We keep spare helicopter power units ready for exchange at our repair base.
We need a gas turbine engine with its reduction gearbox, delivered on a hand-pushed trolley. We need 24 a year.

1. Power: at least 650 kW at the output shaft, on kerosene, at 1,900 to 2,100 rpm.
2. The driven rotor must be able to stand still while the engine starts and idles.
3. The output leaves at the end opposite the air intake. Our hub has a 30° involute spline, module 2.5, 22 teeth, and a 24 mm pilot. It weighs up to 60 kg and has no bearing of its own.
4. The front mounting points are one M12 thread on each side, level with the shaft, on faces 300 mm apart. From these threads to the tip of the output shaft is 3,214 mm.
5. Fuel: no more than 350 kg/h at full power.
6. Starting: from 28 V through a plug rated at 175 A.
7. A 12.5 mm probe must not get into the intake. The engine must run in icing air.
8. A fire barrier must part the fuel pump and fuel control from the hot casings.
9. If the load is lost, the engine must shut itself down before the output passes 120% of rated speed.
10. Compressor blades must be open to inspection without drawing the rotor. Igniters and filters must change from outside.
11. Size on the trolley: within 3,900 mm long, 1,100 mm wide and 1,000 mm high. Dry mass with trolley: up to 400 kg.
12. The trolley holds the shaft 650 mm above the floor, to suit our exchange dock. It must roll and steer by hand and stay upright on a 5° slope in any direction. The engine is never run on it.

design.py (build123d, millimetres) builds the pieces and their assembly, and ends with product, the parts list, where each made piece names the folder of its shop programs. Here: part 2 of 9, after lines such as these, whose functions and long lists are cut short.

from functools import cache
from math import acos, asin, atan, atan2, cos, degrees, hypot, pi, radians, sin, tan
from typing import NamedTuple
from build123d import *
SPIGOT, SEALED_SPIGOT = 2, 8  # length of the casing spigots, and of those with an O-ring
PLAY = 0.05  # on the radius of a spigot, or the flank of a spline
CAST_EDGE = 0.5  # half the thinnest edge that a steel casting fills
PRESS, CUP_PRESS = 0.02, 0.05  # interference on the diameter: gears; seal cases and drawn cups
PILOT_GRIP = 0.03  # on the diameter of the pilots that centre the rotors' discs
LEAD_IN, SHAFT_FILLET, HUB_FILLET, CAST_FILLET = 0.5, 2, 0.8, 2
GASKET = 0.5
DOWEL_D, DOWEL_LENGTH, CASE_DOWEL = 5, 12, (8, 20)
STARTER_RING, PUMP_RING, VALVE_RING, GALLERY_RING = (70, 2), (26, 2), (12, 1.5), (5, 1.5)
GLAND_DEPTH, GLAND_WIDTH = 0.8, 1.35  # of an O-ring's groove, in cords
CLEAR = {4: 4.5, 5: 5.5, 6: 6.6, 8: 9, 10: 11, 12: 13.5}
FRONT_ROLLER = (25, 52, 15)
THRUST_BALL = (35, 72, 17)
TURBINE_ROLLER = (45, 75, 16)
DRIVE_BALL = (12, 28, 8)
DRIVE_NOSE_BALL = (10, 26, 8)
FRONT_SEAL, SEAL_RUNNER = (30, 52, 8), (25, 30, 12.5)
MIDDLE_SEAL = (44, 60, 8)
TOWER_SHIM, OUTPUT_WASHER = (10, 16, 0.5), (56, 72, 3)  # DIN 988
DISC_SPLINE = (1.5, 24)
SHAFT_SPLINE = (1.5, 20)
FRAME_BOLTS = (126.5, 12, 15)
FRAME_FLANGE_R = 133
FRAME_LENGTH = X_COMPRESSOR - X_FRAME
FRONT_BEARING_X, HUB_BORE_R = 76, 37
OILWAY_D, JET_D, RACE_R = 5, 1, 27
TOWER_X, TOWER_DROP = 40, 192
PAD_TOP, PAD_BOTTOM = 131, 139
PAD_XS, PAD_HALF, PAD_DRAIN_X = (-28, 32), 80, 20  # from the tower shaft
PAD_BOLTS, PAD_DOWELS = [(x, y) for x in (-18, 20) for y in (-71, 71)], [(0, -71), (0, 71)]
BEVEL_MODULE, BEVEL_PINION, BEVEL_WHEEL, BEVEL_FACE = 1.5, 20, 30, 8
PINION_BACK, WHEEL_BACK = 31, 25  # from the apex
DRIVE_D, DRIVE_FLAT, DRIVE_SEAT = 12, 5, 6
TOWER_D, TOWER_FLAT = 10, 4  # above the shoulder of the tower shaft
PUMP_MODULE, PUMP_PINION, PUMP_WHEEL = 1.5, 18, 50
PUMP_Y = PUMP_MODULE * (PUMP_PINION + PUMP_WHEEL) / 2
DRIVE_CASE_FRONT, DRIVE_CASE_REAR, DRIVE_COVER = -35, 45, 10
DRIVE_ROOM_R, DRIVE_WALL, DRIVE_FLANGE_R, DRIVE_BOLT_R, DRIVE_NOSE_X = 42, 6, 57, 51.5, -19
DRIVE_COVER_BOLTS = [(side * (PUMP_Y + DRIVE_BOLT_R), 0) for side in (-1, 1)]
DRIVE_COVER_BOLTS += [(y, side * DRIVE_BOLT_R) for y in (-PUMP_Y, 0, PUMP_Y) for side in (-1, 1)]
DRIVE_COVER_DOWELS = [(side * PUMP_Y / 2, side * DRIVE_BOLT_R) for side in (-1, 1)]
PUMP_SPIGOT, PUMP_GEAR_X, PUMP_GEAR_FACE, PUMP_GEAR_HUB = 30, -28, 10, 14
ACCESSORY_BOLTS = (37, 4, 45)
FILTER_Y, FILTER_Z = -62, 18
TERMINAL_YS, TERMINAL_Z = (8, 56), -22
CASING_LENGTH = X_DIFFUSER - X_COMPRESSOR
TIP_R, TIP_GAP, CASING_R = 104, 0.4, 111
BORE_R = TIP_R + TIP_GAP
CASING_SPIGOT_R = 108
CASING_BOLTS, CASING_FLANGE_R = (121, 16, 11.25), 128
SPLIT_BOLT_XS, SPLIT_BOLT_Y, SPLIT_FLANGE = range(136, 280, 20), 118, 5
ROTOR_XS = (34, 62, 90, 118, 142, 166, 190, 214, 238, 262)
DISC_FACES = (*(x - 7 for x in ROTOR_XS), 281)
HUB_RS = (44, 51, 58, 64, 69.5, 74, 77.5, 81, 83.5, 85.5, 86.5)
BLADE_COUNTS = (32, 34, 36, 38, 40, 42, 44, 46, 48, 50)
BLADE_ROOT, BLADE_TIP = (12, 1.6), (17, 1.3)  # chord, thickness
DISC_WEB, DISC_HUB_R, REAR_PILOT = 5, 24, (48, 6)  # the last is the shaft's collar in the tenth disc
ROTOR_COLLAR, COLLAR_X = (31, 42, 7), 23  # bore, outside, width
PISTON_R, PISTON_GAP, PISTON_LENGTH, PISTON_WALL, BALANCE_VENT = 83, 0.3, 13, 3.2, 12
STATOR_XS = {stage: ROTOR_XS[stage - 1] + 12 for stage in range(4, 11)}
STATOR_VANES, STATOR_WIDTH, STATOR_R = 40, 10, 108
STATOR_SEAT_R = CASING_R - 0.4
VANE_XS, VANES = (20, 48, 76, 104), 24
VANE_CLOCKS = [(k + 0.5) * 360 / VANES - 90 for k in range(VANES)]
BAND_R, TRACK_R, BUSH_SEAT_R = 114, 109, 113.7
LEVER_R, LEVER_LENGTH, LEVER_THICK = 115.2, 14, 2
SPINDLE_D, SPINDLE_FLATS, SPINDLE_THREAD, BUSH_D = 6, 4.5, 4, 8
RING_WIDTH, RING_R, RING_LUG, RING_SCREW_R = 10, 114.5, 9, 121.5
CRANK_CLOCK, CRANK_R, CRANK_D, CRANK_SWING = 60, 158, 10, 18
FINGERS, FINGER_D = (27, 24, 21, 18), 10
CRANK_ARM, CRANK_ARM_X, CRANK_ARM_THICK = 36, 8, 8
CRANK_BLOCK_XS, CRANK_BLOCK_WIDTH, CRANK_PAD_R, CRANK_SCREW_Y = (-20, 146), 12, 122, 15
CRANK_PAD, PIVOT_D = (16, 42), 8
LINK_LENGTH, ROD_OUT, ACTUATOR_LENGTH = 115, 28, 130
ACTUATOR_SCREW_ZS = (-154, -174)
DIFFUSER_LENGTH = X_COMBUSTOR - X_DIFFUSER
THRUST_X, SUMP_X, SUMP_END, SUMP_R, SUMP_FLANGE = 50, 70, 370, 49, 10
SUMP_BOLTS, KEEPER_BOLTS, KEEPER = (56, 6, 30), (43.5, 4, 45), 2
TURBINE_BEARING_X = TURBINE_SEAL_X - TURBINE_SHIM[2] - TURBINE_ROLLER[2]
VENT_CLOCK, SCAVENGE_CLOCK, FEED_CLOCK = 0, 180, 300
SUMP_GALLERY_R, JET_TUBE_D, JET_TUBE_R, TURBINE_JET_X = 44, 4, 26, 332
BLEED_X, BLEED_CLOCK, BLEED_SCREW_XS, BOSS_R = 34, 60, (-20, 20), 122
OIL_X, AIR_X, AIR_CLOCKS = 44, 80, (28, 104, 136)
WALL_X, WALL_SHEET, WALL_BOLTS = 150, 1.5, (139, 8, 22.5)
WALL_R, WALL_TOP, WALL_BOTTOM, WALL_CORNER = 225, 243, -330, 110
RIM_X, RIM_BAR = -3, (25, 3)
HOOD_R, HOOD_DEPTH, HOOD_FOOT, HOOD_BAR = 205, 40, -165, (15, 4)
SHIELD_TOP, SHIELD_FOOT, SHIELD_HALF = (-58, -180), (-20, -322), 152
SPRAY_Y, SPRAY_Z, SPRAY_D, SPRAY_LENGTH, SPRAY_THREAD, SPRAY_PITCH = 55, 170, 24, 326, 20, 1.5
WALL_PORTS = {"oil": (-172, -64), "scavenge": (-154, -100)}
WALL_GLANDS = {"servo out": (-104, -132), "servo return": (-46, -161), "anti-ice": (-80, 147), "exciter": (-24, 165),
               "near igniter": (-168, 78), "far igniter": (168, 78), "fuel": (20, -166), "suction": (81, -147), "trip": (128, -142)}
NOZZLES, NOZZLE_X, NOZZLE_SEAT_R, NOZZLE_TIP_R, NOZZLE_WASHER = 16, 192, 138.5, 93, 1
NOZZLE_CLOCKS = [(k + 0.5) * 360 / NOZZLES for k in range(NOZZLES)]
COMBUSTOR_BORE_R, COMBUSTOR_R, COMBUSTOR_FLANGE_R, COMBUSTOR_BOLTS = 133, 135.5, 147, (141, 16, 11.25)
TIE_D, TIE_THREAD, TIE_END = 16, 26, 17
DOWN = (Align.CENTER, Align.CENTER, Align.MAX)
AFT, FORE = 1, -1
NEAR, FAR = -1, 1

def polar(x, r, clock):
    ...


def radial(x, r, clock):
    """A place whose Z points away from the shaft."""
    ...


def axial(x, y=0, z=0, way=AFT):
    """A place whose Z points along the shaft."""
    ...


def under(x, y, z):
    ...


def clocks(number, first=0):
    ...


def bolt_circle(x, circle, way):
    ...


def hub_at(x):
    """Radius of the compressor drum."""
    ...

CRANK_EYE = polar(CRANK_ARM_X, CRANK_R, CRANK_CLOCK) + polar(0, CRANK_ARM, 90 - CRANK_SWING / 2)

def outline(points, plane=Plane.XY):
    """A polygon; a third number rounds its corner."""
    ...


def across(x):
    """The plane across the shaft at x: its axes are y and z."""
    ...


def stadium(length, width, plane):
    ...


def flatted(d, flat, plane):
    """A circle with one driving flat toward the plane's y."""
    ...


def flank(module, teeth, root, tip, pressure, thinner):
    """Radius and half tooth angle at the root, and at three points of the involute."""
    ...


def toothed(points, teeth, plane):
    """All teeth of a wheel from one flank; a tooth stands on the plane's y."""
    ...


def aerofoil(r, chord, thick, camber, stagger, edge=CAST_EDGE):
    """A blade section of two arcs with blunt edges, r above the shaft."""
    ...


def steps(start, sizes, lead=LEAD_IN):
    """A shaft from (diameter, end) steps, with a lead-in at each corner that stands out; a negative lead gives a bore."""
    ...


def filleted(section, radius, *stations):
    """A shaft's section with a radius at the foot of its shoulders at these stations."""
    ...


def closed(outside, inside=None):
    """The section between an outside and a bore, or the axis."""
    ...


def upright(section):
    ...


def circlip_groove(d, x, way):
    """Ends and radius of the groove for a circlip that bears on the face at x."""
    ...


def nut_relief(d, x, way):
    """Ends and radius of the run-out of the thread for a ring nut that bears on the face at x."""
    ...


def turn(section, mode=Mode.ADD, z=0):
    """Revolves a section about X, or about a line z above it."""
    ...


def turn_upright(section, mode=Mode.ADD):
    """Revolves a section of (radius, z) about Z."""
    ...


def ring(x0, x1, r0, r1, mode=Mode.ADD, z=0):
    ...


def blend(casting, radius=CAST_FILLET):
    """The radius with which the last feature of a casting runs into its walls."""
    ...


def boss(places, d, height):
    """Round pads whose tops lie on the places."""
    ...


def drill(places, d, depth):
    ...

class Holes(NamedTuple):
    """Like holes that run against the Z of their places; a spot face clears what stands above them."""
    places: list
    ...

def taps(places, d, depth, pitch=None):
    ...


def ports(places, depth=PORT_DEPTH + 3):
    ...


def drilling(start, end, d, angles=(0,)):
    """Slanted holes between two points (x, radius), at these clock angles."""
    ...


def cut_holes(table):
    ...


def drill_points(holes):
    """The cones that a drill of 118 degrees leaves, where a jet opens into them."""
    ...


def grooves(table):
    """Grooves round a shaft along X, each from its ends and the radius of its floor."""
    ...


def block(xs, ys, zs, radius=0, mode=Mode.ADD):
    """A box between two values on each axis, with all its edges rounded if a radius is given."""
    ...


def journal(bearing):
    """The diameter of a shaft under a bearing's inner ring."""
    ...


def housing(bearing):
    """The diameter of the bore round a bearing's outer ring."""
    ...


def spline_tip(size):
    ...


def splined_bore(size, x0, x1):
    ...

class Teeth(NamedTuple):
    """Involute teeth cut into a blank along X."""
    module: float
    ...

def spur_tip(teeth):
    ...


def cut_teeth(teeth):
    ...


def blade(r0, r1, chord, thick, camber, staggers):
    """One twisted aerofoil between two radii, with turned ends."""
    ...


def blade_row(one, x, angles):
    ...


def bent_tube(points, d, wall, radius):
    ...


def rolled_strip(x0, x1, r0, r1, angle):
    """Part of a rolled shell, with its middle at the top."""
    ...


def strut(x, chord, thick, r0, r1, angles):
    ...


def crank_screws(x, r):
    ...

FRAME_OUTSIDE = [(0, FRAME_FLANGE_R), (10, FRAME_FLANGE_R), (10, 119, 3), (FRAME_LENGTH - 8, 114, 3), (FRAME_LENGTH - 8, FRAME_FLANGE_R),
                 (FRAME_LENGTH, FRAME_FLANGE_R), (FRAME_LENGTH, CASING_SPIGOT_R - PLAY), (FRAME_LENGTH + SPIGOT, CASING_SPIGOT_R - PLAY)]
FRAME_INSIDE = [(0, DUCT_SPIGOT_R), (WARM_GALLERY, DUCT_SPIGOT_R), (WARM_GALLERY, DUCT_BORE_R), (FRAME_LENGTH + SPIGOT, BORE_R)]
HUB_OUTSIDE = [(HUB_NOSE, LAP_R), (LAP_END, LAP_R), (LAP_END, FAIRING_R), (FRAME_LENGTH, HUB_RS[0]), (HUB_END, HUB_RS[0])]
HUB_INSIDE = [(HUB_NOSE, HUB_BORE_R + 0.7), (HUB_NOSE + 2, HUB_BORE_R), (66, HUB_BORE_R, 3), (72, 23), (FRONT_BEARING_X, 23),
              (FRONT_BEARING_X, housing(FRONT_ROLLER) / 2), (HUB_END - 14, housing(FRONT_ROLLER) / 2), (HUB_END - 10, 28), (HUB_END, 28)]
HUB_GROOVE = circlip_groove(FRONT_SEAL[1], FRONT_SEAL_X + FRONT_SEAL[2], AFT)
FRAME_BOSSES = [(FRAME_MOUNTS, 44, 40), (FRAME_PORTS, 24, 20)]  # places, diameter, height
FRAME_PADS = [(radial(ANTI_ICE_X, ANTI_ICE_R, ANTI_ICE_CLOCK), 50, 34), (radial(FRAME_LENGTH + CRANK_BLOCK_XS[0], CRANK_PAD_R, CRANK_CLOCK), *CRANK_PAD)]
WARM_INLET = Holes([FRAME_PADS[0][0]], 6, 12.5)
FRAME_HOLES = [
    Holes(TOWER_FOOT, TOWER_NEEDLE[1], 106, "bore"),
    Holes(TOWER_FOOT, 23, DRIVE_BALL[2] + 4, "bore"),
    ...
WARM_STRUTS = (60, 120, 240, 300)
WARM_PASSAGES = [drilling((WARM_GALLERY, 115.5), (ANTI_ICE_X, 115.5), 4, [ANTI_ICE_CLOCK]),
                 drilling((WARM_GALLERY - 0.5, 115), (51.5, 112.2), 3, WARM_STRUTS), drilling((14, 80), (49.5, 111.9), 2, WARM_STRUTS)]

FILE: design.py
def front_frame_body():
    with BuildPart() as frame:
        # outer ring with its pads
        turn(closed(FRAME_OUTSIDE))
        for places, d, height in FRAME_BOSSES:
            boss(places, d, height)
            blend(frame)
        for place, length, width in FRAME_PADS:
            with Locations(place):
                Box(length, width, 16, align=DOWN)
        pad_xs = [TOWER_X + x for x in PAD_XS]
        block(pad_xs, (-22, 22), (-100, -PAD_TOP))
        block(pad_xs, (-PAD_HALF, PAD_HALF), (-PAD_TOP, -PAD_BOTTOM))
        turn(closed(FRAME_INSIDE), Mode.SUBTRACT)
        # hub on six struts; the lowest passes the tower shaft
        turn(closed(HUB_OUTSIDE))
        strut(48, 64, 11, 40, 112, (0, *WARM_STRUTS))
        blend(frame)
        strut(45, 60, 24, 40, 112, (180,))
        blend(frame)
        turn(closed(HUB_INSIDE), Mode.SUBTRACT)
    return frame.part


def make_front_frame():
    with BuildPart() as frame:
        add(front_frame_body())
        ring(*HUB_GROOVE[:2], 0, HUB_GROOVE[2], Mode.SUBTRACT)
        cut_holes(FRAME_HOLES + WARM_PASSAGES)
        drill_points(WARM_INLET)
    return frame.part


FRONT_JET = steps(18, [(8, HUB_BORE_R - 0.2), (OILWAY_D + PRESS, 45)], 0.3)  # by the height above the shaft
FRONT_JET_HOLES = [Holes([Pos(0, 0, 45)], 2.5, 25), Holes([under(0, 0, 18)], JET_D, 3), Holes([axial(4, 0, 21)], JET_D, 4)]


def make_front_jet():
    """Pressed into the top strut from the hub; it sprays down on the bevels and aft into the front bearing."""
    with BuildPart() as jet:
        turn_upright(upright(closed(FRONT_JET)))
        cut_holes(FRONT_JET_HOLES)
        drill_points(FRONT_JET_HOLES[0])
    return jet.part


def drive_socket(plane, d=DRIVE_D):
    return flatted(d + 0.4, (DRIVE_FLAT if d == DRIVE_D else TOWER_FLAT) + PLAY, plane)


def drive_bore(hub, length, way=1, d=DRIVE_D):
    """From the face of a gear's hub: a ground seat that centres it, and beyond this the flat that drives it."""
    with BuildSketch(hub) as seat:
        Circle((d - PRESS) / 2)
    extrude(seat.sketch, way * DRIVE_SEAT, mode=Mode.SUBTRACT)
    extrude(drive_socket(hub.offset(way * DRIVE_SEAT), d), way * (length - DRIVE_SEAT), mode=Mode.SUBTRACT)


def bevel_heel(teeth, mate, height):
    """Radius and z of a point on a bevel gear's back cone, by its height above the pitch circle."""
    cone = atan(teeth / mate)
    return BEVEL_MODULE * teeth / 2 + height * cos(cone), -BEVEL_MODULE * mate / 2 + height * sin(cone)


def bevel_blank(teeth, mate, back):
    """The turned outline, as (z, radius) from the back to the toe."""
    inner = 1 - BEVEL_FACE / hypot(*bevel_heel(teeth, mate, 0))
    tip, root = (bevel_heel(teeth, mate, height * BEVEL_MODULE) for height in (1, -2))
    return upright([(9, -back), (9, root[1] - 2), root, tip, (tip[0] * inner, tip[1] * inner)])


def make_bevel(teeth, mate, back, bore=DRIVE_D):
    """A straight bevel gear below its apex, with a tooth and the bore's flat toward +Y."""
    m, cone = BEVEL_MODULE, atan(teeth / mate)
    virtual = m * teeth / 2 / cos(cone)
    heel = [(*bevel_heel(teeth, mate, r - virtual), half / cos(cone))
            for r, half in flank(m, teeth / cos(cone), virtual - 1.25 * m, virtual + 1.1 * m, 20, 0.08 * m)]
    with BuildPart() as bevel:
        loft([toothed([(r * level / z, half) for r, z, half in heel], teeth, Plane.XY.offset(level)) for level in (-back, -m * mate / 4)], ruled=True)
        turn_upright(upright(closed(bevel_blank(teeth, mate, back))), Mode.INTERSECT)
        drive_bore(Plane.XY.offset(-back), back, d=bore)
    return bevel.part


def make_bevel_pinion():
    return make_bevel(BEVEL_PINION, BEVEL_WHEEL, PINION_BACK)


def make_bevel_wheel():
    return make_bevel(BEVEL_WHEEL, BEVEL_PINION, WHEEL_BACK)


def make_tower_wheel():
    """It stands on the shoulder of the tower shaft, with a shim that sets the backlash."""
    return make_bevel(BEVEL_WHEEL, BEVEL_PINION, WHEEL_BACK, TOWER_D)


TOWER_SHOULDER, TOWER_SEAT = PINION_BACK - TOWER_DROP, 13
TOWER_SHAFT = steps(TOWER_SHOULDER - TOWER_SEAT, [(DRIVE_D, TOWER_SHOULDER), (16, -PAD_BOTTOM), (journal(DRIVE_BALL), 4 - PAD_TOP), (11.6, -52),
                                                  (DRIVE_D, -WHEEL_BACK - TOWER_SHIM[2]), (TOWER_D, TOWER_SEAT - WHEEL_BACK)], 0.3)
TOWER_GROOVE = circlip_groove(DRIVE_D, -PAD_TOP, 1)


def make_tower_shaft():
    """Upright, below the engine's shaft line."""
    z0, z1, r = TOWER_GROOVE
    with BuildPart() as shaft:
        turn_upright(upright(closed(TOWER_SHAFT)))
        turn_upright([(r, z0), (DRIVE_D, z0), (DRIVE_D, z1), (r, z1)], Mode.SUBTRACT)
        block((-DRIVE_D, DRIVE_D), (TOWER_FLAT, DRIVE_D), (-WHEEL_BACK, 0), mode=Mode.SUBTRACT)
        block((-DRIVE_D, -DRIVE_FLAT), (-DRIVE_D, DRIVE_D), (-TOWER_DROP, TOWER_SHOULDER), mode=Mode.SUBTRACT)
    return shaft.part


ACCESSORY_TEETH = Teeth(PUMP_MODULE, PUMP_PINION, WHEEL_BACK, 40, 20, 0.1)
ACCESSORY_SHAFT = steps(DRIVE_NOSE_X - DRIVE_NOSE_BALL[2], [
    (journal(DRIVE_NOSE_BALL), DRIVE_NOSE_X), (DRIVE_D - 0.2, 9), (DRIVE_D, WHEEL_BACK), (PUMP_MODULE * (PUMP_PINION + 2), ACCESSORY_TEETH.x1),
    (16, DRIVE_CASE_REAR), (journal(DRIVE_BALL), DRIVE_CASE_REAR + DRIVE_BALL[2])], 0.3)


def make_accessory_shaft():
    with BuildPart() as shaft:
        turn(closed(ACCESSORY_SHAFT))
        cut_teeth(ACCESSORY_TEETH)
        block((DRIVE_NOSE_X, WHEEL_BACK), (DRIVE_FLAT, DRIVE_D), (-DRIVE_D, DRIVE_D), mode=Mode.SUBTRACT)
    return shaft.part


PUMP_TEETH = Teeth(PUMP_MODULE, PUMP_WHEEL, 0, PUMP_GEAR_FACE, 20, 0.1)
PUMP_GEAR = filleted(steps(0, [(spur_tip(PUMP_TEETH), PUMP_GEAR_FACE), (22, PUMP_GEAR_HUB)], 0.3), HUB_FILLET, PUMP_GEAR_FACE)
PUMP_GEAR_HOLES = [Holes(bolt_circle(0, (22, 6, 0), FORE), 12, PUMP_GEAR_FACE)]


def make_pump_gear():
    with BuildPart() as wheel:
        turn(closed(PUMP_GEAR))
        cut_teeth(PUMP_TEETH)
        cut_holes(PUMP_GEAR_HOLES)
        drive_bore(across(PUMP_GEAR_HUB), PUMP_GEAR_HUB, FORE)
    return wheel.part


def actuator_screws(x):
    return [axial(x, CRANK_EYE.Y, z + TOWER_DROP, FORE) for z in ACTUATOR_SCREW_ZS]


def drive_oval(r, x):
    """The outline round both pump gears."""
    return stadium(2 * (PUMP_Y + r), 2 * r, across(x))


DRIVE_TOP, DRIVE_JOINT = TOWER_DROP - PAD_BOTTOM - GASKET, DRIVE_CASE_REAR - GASKET
DRIVE_DRAIN = Pos(0, PUMP_Y, 0) * radial(0, 54, 235)
FILTER_SEAT = axial(DRIVE_CASE_FRONT, FILTER_Y, FILTER_Z, FORE)
TERMINAL_SEATS = [axial(DRIVE_CASE_FRONT, y, TERMINAL_Z, FORE) for y in TERMINAL_YS]
PAD_PASSAGES = [((0, 0), 24), ((PAD_DRAIN_X, 0), 6)]  # for the tower shaft and the oil
DRIVE_CASE_HOLES = [
    Holes([axial(DRIVE_NOSE_X)], 20, DRIVE_NOSE_BALL[2] + 2, "bore"),
    Holes([axial(DRIVE_NOSE_X)], housing(DRIVE_NOSE_BALL), DRIVE_NOSE_BALL[2], "bore"),
    *(Holes([Pos(*at, DRIVE_TOP)], d, 12) for at, d in PAD_PASSAGES),
    taps([Pos(x, y, DRIVE_TOP) for x, y in PAD_BOLTS], 6, 9.5),
    Holes([Pos(x, y, DRIVE_TOP) for x, y in PAD_DOWELS], DOWEL_D - PRESS, 8, "ream"),
    taps([axial(DRIVE_JOINT, y, z) for y, z in DRIVE_COVER_BOLTS], 5, 11.5),
    Holes([axial(DRIVE_JOINT, y, z) for y, z in DRIVE_COVER_DOWELS], DOWEL_D - PRESS, 11, "ream"),
    ports([FILTER_SEAT], 11.5),
    taps(TERMINAL_SEATS, 8, 12),
    ports([DRIVE_DRAIN], 16),
    Holes(actuator_screws(DRIVE_CASE_REAR - 10), CLEAR[6], 10),
]


def accessory_case_body():
    """About the apex of the lower bevel pair."""
    front, rear, joint = DRIVE_CASE_FRONT, DRIVE_CASE_REAR, DRIVE_JOINT
    with BuildPart() as case:
        extrude(drive_oval(DRIVE_ROOM_R + DRIVE_WALL, front), joint - front)
        fillet(case.faces().sort_by(Axis.X)[0].edges(), 6)
        extrude(drive_oval(DRIVE_FLANGE_R, joint), GASKET - 10)
        blend(case)
        block((PAD_XS[0], rear - 10), (-PAD_HALF, PAD_HALF), (20, DRIVE_TOP))
        # the arm that carries the vane actuator
        extrude(outline([(-95, -20), (-95, 30), (-150, 50), (-190, 50, 8), (-190, 6, 8)], across(joint)), 10 - GASKET, dir=(-1, 0, 0))
        boss([DRIVE_DRAIN], 22, 14)
        blend(case)
        with BuildPart(mode=Mode.SUBTRACT) as room:
            extrude(drive_oval(DRIVE_ROOM_R, rear), front + DRIVE_WALL - rear)
            fillet(room.faces().sort_by(Axis.X)[0].edges(), 3)
        boss([axial(DRIVE_NOSE_X)], 36, 12)
        boss([FILTER_SEAT], 22, 21)
        boss(TERMINAL_SEATS, 15, 20)
    return case.part


def make_accessory_case():
    with BuildPart() as case:
        add(accessory_case_body())
        cut_holes(DRIVE_CASE_HOLES)
    return case.part


PAD_GASKET_HOLES = [*PAD_PASSAGES, *((at, CLEAR[6]) for at in PAD_BOLTS), *((at, CLEAR[5]) for at in PAD_DOWELS)]


def make_pad_gasket():
    with BuildPart() as gasket:
        block(PAD_XS, (-PAD_HALF, PAD_HALF), (0, GASKET))
        for at, d in PAD_GASKET_HOLES:
            drill([Pos(*at, GASKET)], d, GASKET)
    return gasket.part


def make_cover_gasket():
    with BuildPart() as gasket:
        extrude(drive_oval(DRIVE_FLANGE_R, 0), GASKET)
        extrude(drive_oval(DRIVE_ROOM_R, 0), GASKET, mode=Mode.SUBTRACT)
        drill([axial(GASKET, y, z) for y, z in DRIVE_COVER_BOLTS + DRIVE_COVER_DOWELS], CLEAR[5], GASKET)
    return gasket.part


DRIVE_COVER_SEATS = [Holes([axial(0, way=FORE)], 22, DRIVE_BALL[2] + 0.5, "bore"),
                     Holes([axial(0, way=FORE)], housing(DRIVE_BALL), DRIVE_BALL[2], "bore"),
                     Holes([axial(0, y, 0, FORE) for y in (-PUMP_Y, PUMP_Y)], PUMP_SPIGOT, DRIVE_COVER, "bore")]
DRIVE_COVER_HOLES = [Holes([axial(0, y, z, FORE) for y, z in DRIVE_COVER_BOLTS], CLEAR[5], DRIVE_COVER),
                     Holes([axial(0, y, z, FORE) for y, z in DRIVE_COVER_DOWELS], DOWEL_D + 0.03, DRIVE_COVER, "ream"),
                     taps([Pos(0, y, 0) * p for y in (-PUMP_Y, PUMP_Y) for p in bolt_circle(0, ACCESSORY_BOLTS, FORE)], 5, DRIVE_COVER + 2)]


def make_accessory_cover():
    with BuildPart() as cover:
        extrude(drive_oval(DRIVE_FLANGE_R, 0), DRIVE_COVER)
        cut_holes(DRIVE_COVER_SEATS + DRIVE_COVER_HOLES)
        mouths = cover.faces().sort_by(Axis.X)[-1].edges().filter_by(GeomType.CIRCLE)
        chamfer([edge for edge in mouths if abs(edge.radius - PUMP_SPIGOT / 2) < 0.1], 2 * LEAD_IN)
    return cover.part


# ================================================================ Compressor
SHAFT_NOSE, SHAFT_THRUST = TOWER_X + PINION_BACK - FRAME_LENGTH, CASING_LENGTH + THRUST_X
SHAFT_END, SHAFT_PILOT = SHAFT_THRUST + THRUST_BALL[2] + 45, 6  # the journal runs on into the turbine shaft, and centres it
ROTOR_SPLINES = [Teeth(*DISC_SPLINE, COLLAR_X + ROTOR_COLLAR[2] + 1, DISC_FACES[-1] - 18), Teeth(*SHAFT_SPLINE, SHAFT_END - 24, SHAFT_END)]
ROTOR_THREAD, ROTOR_THREAD_X, RUNNER_X = 30, 12, FRONT_BEARING_X + FRONT_ROLLER[2] - FRAME_LENGTH
COMPRESSOR_SHAFT = steps(SHAFT_NOSE - 58, [
    (DRIVE_D, SHAFT_NOSE), (journal(FRONT_ROLLER), RUNNER_X + SEAL_RUNNER[2]), (28, ROTOR_THREAD_X), (ROTOR_THREAD, COLLAR_X + 1),
    (ROTOR_COLLAR[0] + PILOT_GRIP, ROTOR_SPLINES[0].x0), (spline_tip(DISC_SPLINE), ROTOR_SPLINES[0].x1), (31.5, DISC_FACES[-1]),
    (REAR_PILOT[0] + PILOT_GRIP, DISC_FACES[-1] + 8), (MIDDLE_SEAL[0], SHAFT_THRUST),
    (journal(THRUST_BALL), SHAFT_THRUST + THRUST_BALL[2] + SHAFT_PILOT), (25.5, ROTOR_SPLINES[1].x0), (spline_tip(SHAFT_SPLINE), SHAFT_END)])
COMPRESSOR_SHAFT_GROOVES = [circlip_groove(FRONT_ROLLER[0], FRONT_BEARING_X - FRAME_LENGTH, FORE), nut_relief(ROTOR_THREAD, COLLAR_X, FORE)]
TIE_HOLE = taps([axial(SHAFT_END)], TIE_D, TIE_THREAD + 2)


def make_compressor_shaft():
    with BuildPart() as shaft:
        turn(closed(COMPRESSOR_SHAFT))
        grooves(COMPRESSOR_SHAFT_GROOVES)
        for teeth in ROTOR_SPLINES:
            cut_teeth(teeth)
        block((COMPRESSOR_SHAFT[0][0], SHAFT_NOSE), (-DRIVE_D, DRIVE_D), (DRIVE_FLAT, DRIVE_D), mode=Mode.SUBTRACT)
        cut_holes([TIE_HOLE])
    return shaft.part


COLLAR_OUTSIDE = steps(0, [(ROTOR_COLLAR[1] + PILOT_GRIP, ROTOR_COLLAR[2])], 0.3)
COLLAR_INSIDE = steps(0, [(ROTOR_COLLAR[0], ROTOR_COLLAR[2])], -0.3)


def make_rotor_collar():
    """Centres the first disc on the shaft, and spreads the force of the rotor nut."""
    with BuildPart() as collar:
        turn(closed(COLLAR_OUTSIDE, COLLAR_INSIDE))
    return collar.part


def disc_faces(stage):
    """The faces of a disc's rim, from the middle of its blades."""
    return [x - ROTOR_XS[stage - 1] for x in DISC_FACES[stage - 1:stage + 1]]


def rabbet_r(stage):
    """The bore in the rear of a rim, into which the next disc's spigot is pressed."""
    return HUB_RS[stage - 1] - 2.5


def disc_front(stage):
    """From the axis to the rim: the seat of the rotor collar, or the spigot."""
    x0, _ = disc_faces(stage)
    if stage == 1:
        floor, r = COLLAR_X + ROTOR_COLLAR[2] - ROTOR_XS[0], ROTOR_COLLAR[1] / 2
        return [(floor, 0), (floor, r), (x0, r), (x0, HUB_RS[0])]
    r = rabbet_r(stage - 1) + PILOT_GRIP
    return [(x0 - SPIGOT, 0), (x0 - SPIGOT, r - 0.3), (x0 - SPIGOT + 0.3, r), (x0, r), (x0, HUB_RS[stage - 1])]


def disc_rear(stage):
    """From the rim to the axis; the last disc has the balance piston and the seat of the shaft's collar."""
    x0, x1 = disc_faces(stage)
    web, r1 = x0 + DISC_WEB, HUB_RS[stage]
    if stage == len(ROTOR_XS):
        lip, r, seat, hub = x1 + PISTON_LENGTH, PISTON_R - PISTON_GAP, REAR_PILOT[0] / 2, x1 + REAR_PILOT[1]
        return [(x1, r1), (x1, r), (lip, r), (lip, r - PISTON_WALL), (web, r - PISTON_WALL, 2), (web, seat + 4, 2), (hub, seat + 4), (hub, seat),
                (x1, seat), (x1, 0)]
    r, floor = rabbet_r(stage), x1 - SPIGOT - 0.5
    return [(x1, r1), (x1, r), (floor, r), (floor, r - 0.5), (web, r - 0.5, 2), (web, DISC_HUB_R, 2), (x1 - SPIGOT, DISC_HUB_R), (x1 - SPIGOT, 0)]


def rotor_section(r, chord, thick, stagger):
    """A compressor blade's section of two arcs with rounded edges."""
    edge, camber = CAST_EDGE, 1
    half = chord / 2 - edge
    with BuildSketch(Plane.XY.offset(r).rotated((0, 0, stagger))) as sketch:
        with BuildLine():
            for way in (FORE, AFT):
                ThreePointArc((half, way * edge), (0, camber + way * thick / 2), (-half, way * edge))
                ThreePointArc((way * half, edge), (way * chord / 2, 0), (way * half, -edge))
        make_face()
    return sketch.sketch


def rotor_blade(stage, tip_r):
    root_r = HUB_RS[stage - 1] - 1
    with BuildPart() as one:
        loft([rotor_section(root_r - 2, *BLADE_ROOT, 31 + stage), rotor_section(TIP_R + 1, *BLADE_TIP, 52)], ruled=True)
        ring(-BLADE_TIP[0], BLADE_TIP[0], root_r, tip_r, Mode.INTERSECT)
    return one.part


def bladed_disc(stage, section, tip_r=TIP_R):
    with BuildPart() as disc:
        turn(section)
        blade_row(rotor_blade(stage, tip_r), 0, clocks(BLADE_COUNTS[stage - 1]))
    return disc.part


PISTON_GROOVES = [(disc_faces(10)[1] + x, disc_faces(10)[1] + x + 2.5, PISTON_R - 1.5) for x in (3.5, 6.75, 10)]


def disc_section(stage):
    """The cone of the rim ends in a short land, which leaves no sharp edge."""
    (x1, r1), *_ = disc_rear(stage)
    return [*disc_front(stage), (x1 - 1.2, r1), *disc_rear(stage)]


def make_compressor_disc(stage):
    section = disc_section(stage)
    with BuildPart() as disc:
        add(bladed_disc(stage, section))
        if stage == len(ROTOR_XS):
            grooves(PISTON_GROOVES)
        splined_bore(DISC_SPLINE, section[0][0], section[-1][0])
    return disc.part


STATOR_HALF, STATOR_ANGLE = STATOR_WIDTH / 2 - PLAY, 179.8
STATOR_HOLES = [taps([radial(0, STATOR_R, 0)], 4, 5)]


def stator_body(stage):
    with BuildPart() as stator:
        rolled_strip(-STATOR_HALF, STATOR_HALF, BORE_R, STATOR_R, STATOR_ANGLE)
        vane = blade(round(hub_at(STATOR_XS[stage] + 5) + 0.4, 1), BORE_R + 1, 10, 1.7, -0.9, (-28, -28))
        blade_row(vane, 0, clocks(STATOR_VANES, 180 / STATOR_VANES - 90)[:STATOR_VANES // 2])
    return stator.part


def make_stator(stage):
    """Half a ring of fixed vanes."""
    with BuildPart() as stator:
        add(stator_body(stage))
        cut_holes(STATOR_HOLES)
    return stator.part


def exciter_screws(r):
    return [under(x, 0, -r) for x in (238, 262)]


RING_TRACKS = [[x + LEVER_LENGTH + way * (RING_WIDTH / 2 + 0.1) for way in (FORE, AFT)] for x in VANE_XS]
BAND_END, SPLIT_EDGE = 125.5, 124
CASING_OUTSIDE = [(0, FRAME_FLANGE_R), (6, FRAME_FLANGE_R), (6, BAND_R, 1), (BAND_END, BAND_R), (BAND_END, CASING_R), (CASING_LENGTH - 6, CASING_R, 1),
                  (CASING_LENGTH - 6, CASING_FLANGE_R), (CASING_LENGTH, CASING_FLANGE_R)]
CASING_INSIDE = steps(0, [(2 * CASING_SPIGOT_R, SPIGOT + 0.5), (2 * BORE_R, CASING_LENGTH - SPIGOT - 0.5), (2 * CASING_SPIGOT_R, CASING_LENGTH)], -0.3)
CASING_PAD, EXCITER_BOSS = radial(CRANK_BLOCK_XS[1], CRANK_PAD_R, CRANK_CLOCK), 14


def casing_holes(upper):
    flip = 0 if upper else 180
    spindles = [radial(x, BUSH_SEAT_R, a + flip) for x in VANE_XS for a in VANE_CLOCKS[:VANES // 2]]
    stator_screws = [radial(x, STATOR_SEAT_R, flip) for x in STATOR_XS.values()]
    front, rear = ([p for p in circle if (p.position.Z > 0) == upper]
                   for circle in (bolt_circle(0, FRAME_BOLTS, FORE), bolt_circle(CASING_LENGTH, CASING_BOLTS, AFT)))
    return [Holes([Rot(flip, 0, 0) * under(x, y, 0) for x in SPLIT_BOLT_XS for y in (-SPLIT_BOLT_Y, SPLIT_BOLT_Y)], CLEAR[5], SPLIT_FLANGE),
            Holes(spindles, 12, 3, "spot"), Holes(spindles, BUSH_D, 12, "ream"),
            Holes(stator_screws, 8, 3, "spot"), Holes(stator_screws, CLEAR[4], 4),
            taps(front, 5, 8), Holes(rear, CLEAR[5], 6),
            taps(crank_screws(CRANK_BLOCK_XS[1], CRANK_PAD_R), 5, 11.5) if upper else taps(exciter_screws(BOSS_R), 6, 10.5)]


def casing_body(upper):
    with BuildPart() as half:
        turn(closed(CASING_OUTSIDE))
        split(bisect_by=Plane.XY, keep=Keep.TOP if upper else Keep.BOTTOM)
        block((BAND_END, CASING_LENGTH - 6), (-SPLIT_EDGE, SPLIT_EDGE), (0, SPLIT_FLANGE if upper else -SPLIT_FLANGE))
        if upper:
            with Locations(CASING_PAD):
                Box(*CRANK_PAD, 16, align=DOWN)
        else:
            boss(exciter_screws(BOSS_R), EXCITER_BOSS, 14)
            blend(half, 1)
        turn(closed(CASING_INSIDE), Mode.SUBTRACT)
    return half.part


def make_casing_half(upper):
    with BuildPart() as half:
        add(casing_body(upper))
        for x0, x1 in RING_TRACKS:
            ring(x0, x1, TRACK_R, BAND_R + 1, Mode.SUBTRACT)
        for x in STATOR_XS.values():
            ring(x - STATOR_WIDTH / 2, x + STATOR_WIDTH / 2, TIP_R, STATOR_R, Mode.SUBTRACT)
        cut_holes(casing_holes(upper))
    return half.part


def make_upper_casing():
    return make_casing_half(True)


def make_lower_casing():
    return make_casing_half(False)


VANE_TOP, SPINDLE_SHOULDER = TIP_R - 0.2, LEVER_R + LEVER_THICK - 0.2
SPINDLE = [(VANE_TOP - 1.5, 4.5), (TIP_R + 0.2, 4.5), (TIP_R + 0.2, SPINDLE_D / 2 - 0.03), (SPINDLE_SHOULDER, SPINDLE_D / 2 - 0.03),
           (SPINDLE_SHOULDER, SPINDLE_THREAD / 2), (LEVER_R + 6, SPINDLE_THREAD / 2), (LEVER_R + 6.5, SPINDLE_THREAD / 2 - LEAD_IN)]
SPINDLE_RELIEF = (SPINDLE_SHOULDER, SPINDLE_SHOULDER + 1.1, 1.5)
VANE_SECTION = (13, 1.8, -0.3, -25)  # chord, thickness, camber, stagger


def make_vane(row):
    """A pivoting vane on its spindle along Z; row 0 is the inlet row."""
    foot, (z0, z1, r) = round(hub_at(VANE_XS[row] + 7) + 0.5, 1), SPINDLE_RELIEF
    with BuildPart() as vane:
        extrude(aerofoil(foot, *VANE_SECTION), VANE_TOP - foot)
        turn_upright(upright(closed(SPINDLE)))
        turn_upright([(r, z0), (SPINDLE_D, z0), (SPINDLE_D, z1), (r, z1)], Mode.SUBTRACT)
        for side in (NEAR, FAR):
            block((-4, 4), (side * SPINDLE_FLATS / 2, side * 4), (LEVER_R, LEVER_R + LEVER_THICK), mode=Mode.SUBTRACT)
    return vane.part


def lever_eye():
    with BuildSketch() as eye:
        Circle(SPINDLE_D / 2)
        Rectangle(8, SPINDLE_FLATS + PLAY, mode=Mode.INTERSECT)
    return eye.sketch


def lever_body():
    with BuildPart() as lever:
        with BuildSketch():
            Circle(5)
            SlotCenterPoint((LEVER_LENGTH / 2, 0), (0, 0), 6)
        extrude(amount=LEVER_THICK)
        boss([Pos(LEVER_LENGTH, 0, 0)], 3, 4)
    return lever.part


def make_vane_lever():
    with BuildPart() as lever:
        add(lever_body())
        extrude(lever_eye(), LEVER_THICK, mode=Mode.SUBTRACT)
    return lever.part


RING_BORE_R, RING_EAR_R, FORK_FLOOR_R, FORK_TIP_R, FORK_GAP, FORK_CORNER = TRACK_R + 0.1, RING_SCREW_R + 4, 120, 143, FINGER_D + 0.2, 4
RING_SLOT, RING_SLOTS = (4.4, 3.3), [radial(-0.25, RING_R, a) for a in VANE_CLOCKS[:VANES // 2]]


def vane_ring_holes(forked):
    ears = [under(0, side * RING_SCREW_R, 0) for side in (NEAR, FAR)]
    return [Holes(ears, CLEAR[4], RING_LUG) if forked else taps(ears, 4, RING_LUG + 2)]


def make_vane_ring(forked):
    """Half of an actuating ring; a finger of the crank works in the fork."""
    half = RING_WIDTH / 2
    with BuildPart() as half_ring:
        rolled_strip(-half, half, RING_BORE_R, RING_R, 180)
        for side in (NEAR, FAR):
            block((-half, half), (side * CASING_R, side * RING_EAR_R), (0, RING_LUG))
        if forked:
            prong = [(RING_LUG, CASING_R), (RING_LUG, FORK_TIP_R), (FORK_GAP / 2, FORK_TIP_R), (FORK_GAP / 2, FORK_FLOOR_R, FORK_CORNER)]
            extrude(outline(prong + [(-p[0], *p[1:]) for p in reversed(prong)], Plane.YZ), half, both=True)
        with BuildSketch(*map(Plane, RING_SLOTS)):
            SlotOverall(*RING_SLOT)
        extrude(amount=-6, mode=Mode.SUBTRACT)
        cut_holes(vane_ring_holes(forked))
    return half_ring.part


CRANK_SHAFT = steps(CRANK_BLOCK_XS[0] - CRANK_BLOCK_WIDTH / 2, [
    (PIVOT_D - PLAY, CRANK_BLOCK_XS[0] + CRANK_BLOCK_WIDTH / 2 + 0.1), (CRANK_D, CRANK_BLOCK_XS[1] - CRANK_BLOCK_WIDTH / 2 - 0.1),
    (PIVOT_D - PLAY, CRANK_BLOCK_XS[1] + CRANK_BLOCK_WIDTH / 2)], 0.2)
CRANK_ARM_TURN = 90 - CRANK_CLOCK
CRANK_HOLES = [taps([Rot(CRANK_ARM_TURN, 0, 0) * axial(CRANK_ARM_X - CRANK_ARM_THICK / 2, 0, CRANK_ARM, FORE)], 5, CRANK_ARM_THICK + 2)]


def crank_body():
    """Four fingers of different lengths point down; the arm takes the actuator's link."""
    with BuildPart() as crank:
        turn(closed(CRANK_SHAFT))
        for x, length in zip(VANE_XS, FINGERS):
            with BuildSketch(across(x + LEVER_LENGTH)):
                Rectangle(5, length, align=(Align.CENTER, Align.MAX))
                with Locations((0, -length)):
                    Circle(FINGER_D / 2)
            extrude(amount=3, both=True)
        with BuildSketch(across(CRANK_ARM_X).rotated((CRANK_ARM_TURN, 0, 0))):
            SlotCenterPoint((0, CRANK_ARM / 2), (0, CRANK_ARM), 13)
        extrude(amount=CRANK_ARM_THICK / 2, both=True)
    return crank.part


def make_vane_crank():
    with BuildPart() as crank:
        add(crank_body())
        cut_holes(CRANK_HOLES)
    return crank.part


PIVOT_HEIGHT, BLOCK_FOOT = CRANK_R - CRANK_PAD_R, 6
BLOCK_SIDE = [(20, 0), (20, BLOCK_FOOT), (7.5, BLOCK_FOOT, 3.2), (7.5, PIVOT_HEIGHT + 8, 7)]
BLOCK_OUTLINE = BLOCK_SIDE + [(-p[0], *p[1:]) for p in reversed(BLOCK_SIDE)]
BLOCK_PIVOT = Holes([axial(CRANK_BLOCK_WIDTH / 2, 0, PIVOT_HEIGHT)], PIVOT_D, CRANK_BLOCK_WIDTH, "ream")
BLOCK_SCREWS = Holes([under(0, y, 0) for y in (-CRANK_SCREW_Y, CRANK_SCREW_Y)], CLEAR[5], BLOCK_FOOT)


def make_crank_block():
    with BuildPart() as pillow:
        extrude(outline(BLOCK_OUTLINE, Plane.YZ), CRANK_BLOCK_WIDTH / 2, both=True)
        cut_holes([BLOCK_PIVOT, BLOCK_SCREWS])
    return pillow.part


LINK_WIDTH, LINK_SHEET = 13, 3
LINK_HOLES = [Holes([axial(LINK_SHEET, 0, z) for z in (0, LINK_LENGTH)], 6, LINK_SHEET, "ream")]


def make_vane_link():
    with BuildPart() as link:
        with BuildSketch(Plane.YZ):
            SlotCenterPoint((0, LINK_LENGTH / 2), (0, 0), LINK_WIDTH)
        extrude(amount=LINK_SHEET)
        cut_holes(LINK_HOLES)
    return link.part


# ================================================================ Diffuser and firewall
def bleed_screws(height):
    return [radial(BLEED_X, BOSS_R + height, BLEED_CLOCK) * Pos(x, 0, 0) for x in BLEED_SCREW_XS]


DIFFUSER_OUTSIDE = [
    (-SPIGOT, CASING_SPIGOT_R - PLAY), (0, CASING_SPIGOT_R - PLAY), (0, CASING_FLANGE_R), (7, CASING_FLANGE_R), (7, 110, 2), (100, 112, 40),
    (WALL_X - 4, 126, 1), (WALL_X - 4, 128.5), (WALL_X, 128.5), (WALL_X, 146), (WALL_X + 6, 146), (WALL_X + 6, 129, 2), (182, 134, 2), (182, 139),
    (DIFFUSER_LENGTH - 7, 139, 0.6), (DIFFUSER_LENGTH - 7, COMBUSTOR_FLANGE_R), (DIFFUSER_LENGTH, COMBUSTOR_FLANGE_R),
    (DIFFUSER_LENGTH, COMBUSTOR_BORE_R - PLAY), (DIFFUSER_LENGTH + SPIGOT, COMBUSTOR_BORE_R - PLAY)]
DIFFUSER_INSIDE = [(-SPIGOT, BORE_R), (100, 108.5, 40), (182, 130.5), (DIFFUSER_LENGTH + SPIGOT, 130.5)]
MIDDLE_SEAL_X = 33
LAND_XS = (-7, 6)  # the bore in which the balance piston runs
DIFFUSER_CONE = closed([*((x, HUB_RS[-1]) for x in LAND_XS), (SUMP_X, 72)])
BALANCE_ROOM = [(LAND_XS[0], 0), *((x, PISTON_R) for x in LAND_XS), (58, 71, 3), (58, 42, 3), (30, 42), (30, 0)]
THRUST_HOUSING = steps(30, [(50, MIDDLE_SEAL_X), (MIDDLE_SEAL[1], THRUST_X), (housing(THRUST_BALL), SUMP_X)], -LEAD_IN)
OIL_PORTS = [radial(OIL_X, BOSS_R, a) for a in (VENT_CLOCK, SCAVENGE_CLOCK, FEED_CLOCK)]
AIR_PORTS = [radial(AIR_X, BOSS_R, a) for a in AIR_CLOCKS]
NOZZLE_SEATS = [radial(NOZZLE_X, NOZZLE_SEAT_R, a) for a in NOZZLE_CLOCKS]
BLEED_SEAT, BLEED_PAD, BLEED_BORE, PORT_BOSS = radial(BLEED_X, BOSS_R - GASKET, BLEED_CLOCK), (52, 30), 18, 22


def sump_galleries(way):
    """Where oil crosses the joint between the diffuser frame and the sump tube."""
    return [Rot(a, 0, 0) * axial(SUMP_X, 0, SUMP_GALLERY_R, way) for a in (SCAVENGE_CLOCK, FEED_CLOCK)]


FEED_OILWAY = Holes(OIL_PORTS[2:], OILWAY_D, 84)
THRUST_JET = drilling((THRUST_X, RACE_R), (OIL_X - 0.5, 39), 1.4, [FEED_CLOCK])  # aimed at the thrust bearing's balls
DIFFUSER_HOLES = [
    ports(OIL_PORTS, 10.5),
    Holes(OIL_PORTS[:2], OILWAY_D, 94),
    FEED_OILWAY,
    THRUST_JET,
    Holes(sump_galleries(AFT), JET_TUBE_D, SUMP_X - OIL_X),
    ports(AIR_PORTS, 18),
    Holes([BLEED_SEAT], BALANCE_VENT, 50),  # through a strut to the room behind the balance piston
    taps(bleed_screws(-GASKET), 5, 9),
    Holes(NOZZLE_SEATS, 17, 3, "spot"),
    ports(NOZZLE_SEATS),
    taps(bolt_circle(0, CASING_BOLTS, FORE), 5, 9.5),
    taps(bolt_circle(WALL_X, WALL_BOLTS, FORE), 5, 8),
    taps(bolt_circle(DIFFUSER_LENGTH, COMBUSTOR_BOLTS, AFT), 5, 9.5),
    taps(bolt_circle(SUMP_X, SUMP_BOLTS, AFT), 6, 14),
]

def diffuser_body():
    with BuildPart() as frame:
        turn(closed(DIFFUSER_OUTSIDE))
        boss(OIL_PORTS + AIR_PORTS, PORT_BOSS, 16)
        blend(frame)
        extrude(stadium(*BLEED_PAD, Plane(BLEED_SEAT)), -16)
        blend(frame, 1)
        turn(closed(DIFFUSER_INSIDE), Mode.SUBTRACT)
        # inner cone, six struts and the thrust bearing's housing
        turn(DIFFUSER_CONE)
        strut(56, 24, 7, 70, 109, (120, 240))
        blend(frame, 1)
        strut(BLEED_X, 46, BALANCE_VENT + 5, 70, 109, (BLEED_CLOCK,))
        blend(frame, 1)
        turn(BALANCE_ROOM, Mode.SUBTRACT)
        strut(OIL_X, 44, 12, 38, 108, (VENT_CLOCK, SCAVENGE_CLOCK, FEED_CLOCK))
        blend(frame)
        turn(closed(THRUST_HOUSING), Mode.SUBTRACT)
    return frame.part


def make_diffuser_frame():
    with BuildPart() as frame:
        add(diffuser_body())
        cut_holes(DIFFUSER_HOLES)
        drill_points(FEED_OILWAY)
    return frame.part


SUMP_FRONT, SUMP_BORE_R, SUMP_FLANGE_R, SUMP_OIL_X = THRUST_X + THRUST_BALL[2], 32, 64, SUMP_X + SUMP_FLANGE / 2
SUMP_OUTSIDE = [(SUMP_FRONT, THRUST_BALL[1] / 2 - PLAY), (SUMP_X, THRUST_BALL[1] / 2 - PLAY), (SUMP_X, SUMP_FLANGE_R),
                (SUMP_X + SUMP_FLANGE, SUMP_FLANGE_R), (SUMP_X + SUMP_FLANGE, 36, 4), (SUMP_END - 78, 36), (SUMP_END - 46, SUMP_R),
                (SUMP_END - 1, SUMP_R), (SUMP_END, SUMP_R - 1)]
SUMP_INSIDE = steps(SUMP_FRONT, [(2 * SUMP_BORE_R, TURBINE_BEARING_X), (housing(TURBINE_ROLLER), SUMP_END)], -LEAD_IN)
SUMP_PLUGS = [radial(SUMP_OIL_X, SUMP_FLANGE_R, a) for a in (SCAVENGE_CLOCK, FEED_CLOCK)]
TURBINE_JET_D = 8
SUMP_HOLES = [
    Holes(bolt_circle(SUMP_X, SUMP_BOLTS, FORE), CLEAR[6], SUMP_FLANGE),
    taps(SUMP_PLUGS, 5, 7),
    Holes(SUMP_PLUGS, JET_TUBE_D + 0.1, SUMP_FLANGE_R - SUMP_BORE_R + 1),
    Holes(sump_galleries(FORE), JET_TUBE_D, SUMP_FLANGE / 2),
    Holes(sump_galleries(FORE), GALLERY_RING[0] + 2 * GALLERY_RING[1], GLAND_DEPTH * GALLERY_RING[1], "bore"),
    Holes([radial(TURBINE_JET_X, SUMP_R, FEED_CLOCK)], TURBINE_JET_D + 0.1, SUMP_R - SUMP_BORE_R + 1),
    taps(bolt_circle(SUMP_END, KEEPER_BOLTS, AFT), 4, 8),
]


def make_sump_tube():
    """Clamps the thrust bearing and carries the turbine bearing, whose oil comes and goes through the flange."""
    with BuildPart() as tube:
        turn(closed(SUMP_OUTSIDE, SUMP_INSIDE))
        cut_holes(SUMP_HOLES)
    return tube.part


JET_TUBE = [(SUMP_OIL_X, 0, SUMP_GALLERY_R - 4), (SUMP_OIL_X, 0, JET_TUBE_R), (TURBINE_JET_X, 0, JET_TUBE_R)]
JET_TUBE_WALL, JET_TUBE_BEND = 1, SUMP_BORE_R - JET_TUBE_R


def make_jet_tube():
    with BuildPart() as tube:
        bent_tube(JET_TUBE, JET_TUBE_D, JET_TUBE_WALL, JET_TUBE_BEND)
    return tube.part


TURBINE_JET = steps(JET_TUBE_R - 3.5, [(TURBINE_JET_D, SUMP_R - 0.5)], 0.3)  # by the height above the shaft
TURBINE_JET_HOLES = [Holes([axial(-TURBINE_JET_D / 2, 0, JET_TUBE_R, FORE)], JET_TUBE_D + 0.1, 4.5),
                     Holes([axial(TURBINE_JET_D / 2, 0, JET_TUBE_R)], JET_D, 4)]


def make_turbine_jet():
    """Holds the end of the jet tube, and sprays aft into the turbine bearing."""
    with BuildPart() as jet:
        turn_upright(upright(closed(TURBINE_JET)))
        cut_holes(TURBINE_JET_HOLES)
        drill_points(TURBINE_JET_HOLES[0])
    return jet.part


KEEPER_RS = (32, SUMP_R - 0.5)
KEEPER_HOLES = [Holes(bolt_circle(KEEPER, KEEPER_BOLTS, AFT), CLEAR[4], KEEPER)]


def make_seal_keeper():
    """Holds seal, shim and outer ring of the turbine bearing against their shoulder."""
    with BuildPart() as keeper:
        ring(0, KEEPER, *KEEPER_RS)
        cut_holes(KEEPER_HOLES)
    return keeper.part


BLEED_DOWN = polar(BLEED_X, BOSS_R + 34, BLEED_CLOCK)
BLEED_PIPE_D, BLEED_SOCKET, ELBOW_D = 28, 10, 34
ELBOW_PAD, ELBOW_MOUTH = Pos(-BLEED_DOWN) * radial(BLEED_X, BOSS_R, BLEED_CLOCK) * Rot(180, 0, 0), under(0, -10, -34)
ELBOW_HOLES = [Holes([ELBOW_MOUTH], 22, 40, "bore"), Holes([ELBOW_MOUTH], BLEED_PIPE_D + 0.1, BLEED_SOCKET, "bore"),
               Holes([ELBOW_PAD], BLEED_BORE, 36, "bore"), Holes([ELBOW_PAD * Pos(x, 0, 0) for x in BLEED_SCREW_XS], CLEAR[5], 5)]


def elbow_body():
    """From the knee, where the pipe turns down."""
    with BuildPart() as elbow:
        extrude(stadium(*BLEED_PAD, Plane(ELBOW_PAD)), -5)
        boss([ELBOW_PAD], 26, 38)
        blend(elbow, 1)
        boss([ELBOW_MOUTH], ELBOW_D, 50)
        blend(elbow, 1)
        fillet(elbow.faces().sort_by(Axis.Z)[-1].edges(), 6)
    return elbow.part


def make_bleed_elbow():
    with BuildPart() as elbow:
        add(elbow_body())
        cut_holes(ELBOW_HOLES)
    return elbow.part


def make_bleed_gasket():
    with BuildPart() as gasket:
        extrude(stadium(*BLEED_PAD, Plane.XY), GASKET)
        drill([Pos(0, 0, GASKET)], BLEED_BORE, GASKET)
        drill([Pos(x, 0, GASKET) for x in BLEED_SCREW_XS], CLEAR[5], GASKET)
    return gasket.part


BLEED_PIPE = [(-296, 19), (-280, 19), (-278, 13), (-266, 13), (-262, BLEED_PIPE_D / 2), (-124, BLEED_PIPE_D / 2), (-124, 16), (-116, 16),
              (-116, BLEED_PIPE_D / 2), (0, BLEED_PIPE_D / 2)]  # by the height
BLEED_PIPE_BORE = 22


def make_bleed_pipe():
    """Leads the leak of the balance piston overboard, and so stays open."""
    with BuildPart() as pipe:
        turn_upright(upright(closed(BLEED_PIPE)))
        drill([Location()], BLEED_PIPE_BORE, -BLEED_PIPE[0][0])
    return pipe.part


def wall_corners(grow):
    r, corner = WALL_R + grow, WALL_CORNER + grow
    low, high = WALL_BOTTOM - grow, WALL_TOP + grow
    return [(-r, low, corner), (r, low, corner), (r, high, r - 10), (-r, high, r - 10)]


def wall_outline(grow, x):
    return outline(wall_corners(grow), across(x))


WALL_HOLES = [Holes(places, d, WALL_SHEET) for places, d in (
    (bolt_circle(0, WALL_BOLTS, AFT), CLEAR[5]), ([axial(0, SPRAY_Y, SPRAY_Z)], SPRAY_THREAD + 0.5),
    ([axial(0, y, z) for y, z in WALL_PORTS.values()], 16.2), ([axial(0, y, z) for y, z in WALL_GLANDS.values()], 20), ([axial(0)], 258))]


def make_firewall():
    with BuildPart() as wall:
        extrude(wall_outline(0, 0), -WALL_SHEET)
        cut_holes(WALL_HOLES)
    return wall.part


def make_firewall_rim():
    with BuildPart() as rim:
        extrude(wall_outline(RIM_BAR[1], RIM_X), RIM_BAR[0])
        extrude(wall_outline(0, RIM_X), RIM_BAR[0], mode=Mode.SUBTRACT)
    return rim.part


def make_firewall_seal():
    with BuildPart() as seal:
        extrude(wall_outline(11, 1), 20)
        fillet(seal.edges().filter_by(Axis.X, reverse=True), 6)
        extrude(wall_outline(RIM_BAR[1], 1), 20, mode=Mode.SUBTRACT)
    return seal.part


def arch_corners(reach):
    return [(reach, HOOD_FOOT), (reach, reach + 12, reach - 10), (-reach, reach + 12, reach - 10), (-reach, HOOD_FOOT)]


def arch(r, thick, x0, x1):
    """An upturned U round the top of the engine."""
    for reach, mode in ((r + thick, Mode.ADD), (r, Mode.SUBTRACT)):
        extrude(outline(arch_corners(reach), across(x0)), x1 - x0, mode=mode)


def make_firewall_hood():
    with BuildPart() as hood:
        arch(HOOD_R, WALL_SHEET, -HOOD_DEPTH, 0)
    return hood.part


def make_hood_band():
    with BuildPart() as band:
        arch(HOOD_R + WALL_SHEET, HOOD_BAR[1], -HOOD_DEPTH, HOOD_BAR[0] - HOOD_DEPTH)
    return band.part


def make_drain_shield():
    """A folded wedge over the foot of the firewall."""
    t = WALL_SHEET
    with BuildPart() as shield:
        extrude(outline([(0, SHIELD_TOP[1]), SHIELD_TOP, SHIELD_FOOT, (0, SHIELD_FOOT[1])], Plane.XZ), SHIELD_HALF, both=True)
        slope = shield.faces().sort_by(Axis.X)[0]
        fillet(slope.edges().sort_by(SortBy.LENGTH)[:2], 2 * t)
        faces = shield.faces()
        offset(amount=-t, openings=[faces.sort_by(Axis.X)[-1], *faces.filter_by(Plane.XY)], kind=Kind.INTERSECTION)
    return shield.part


SPRAY_PIPE = [(-SPRAY_LENGTH, SPRAY_D / 2 - 2), (2 - SPRAY_LENGTH, SPRAY_D / 2), (0, SPRAY_D / 2), (0, SPRAY_THREAD / 2), (19, SPRAY_THREAD / 2),
              (20, SPRAY_THREAD / 2 - 1)]
SPRAY_BORE, SPRAY_RELIEF = 14, (0, 3, 8.85)
SPRAY_HOLES = [Holes([under(-x, 0, -SPRAY_D / 2) for x in range(60, 320, 60)], 3, 7)]


def make_spray_pipe():
    """The extinguisher pipe over the compressor; its end, M20 x 1.5, takes the airframe's line."""
    with BuildPart() as pipe:
        turn(closed(SPRAY_PIPE, [(SPRAY_PIPE[end][0], SPRAY_BORE / 2) for end in (0, -1)]))
        grooves([SPRAY_RELIEF])
        cut_holes(SPRAY_HOLES)
    return pipe.part


# ================================================================ Combustor
LINER_SPIGOT_R = 138
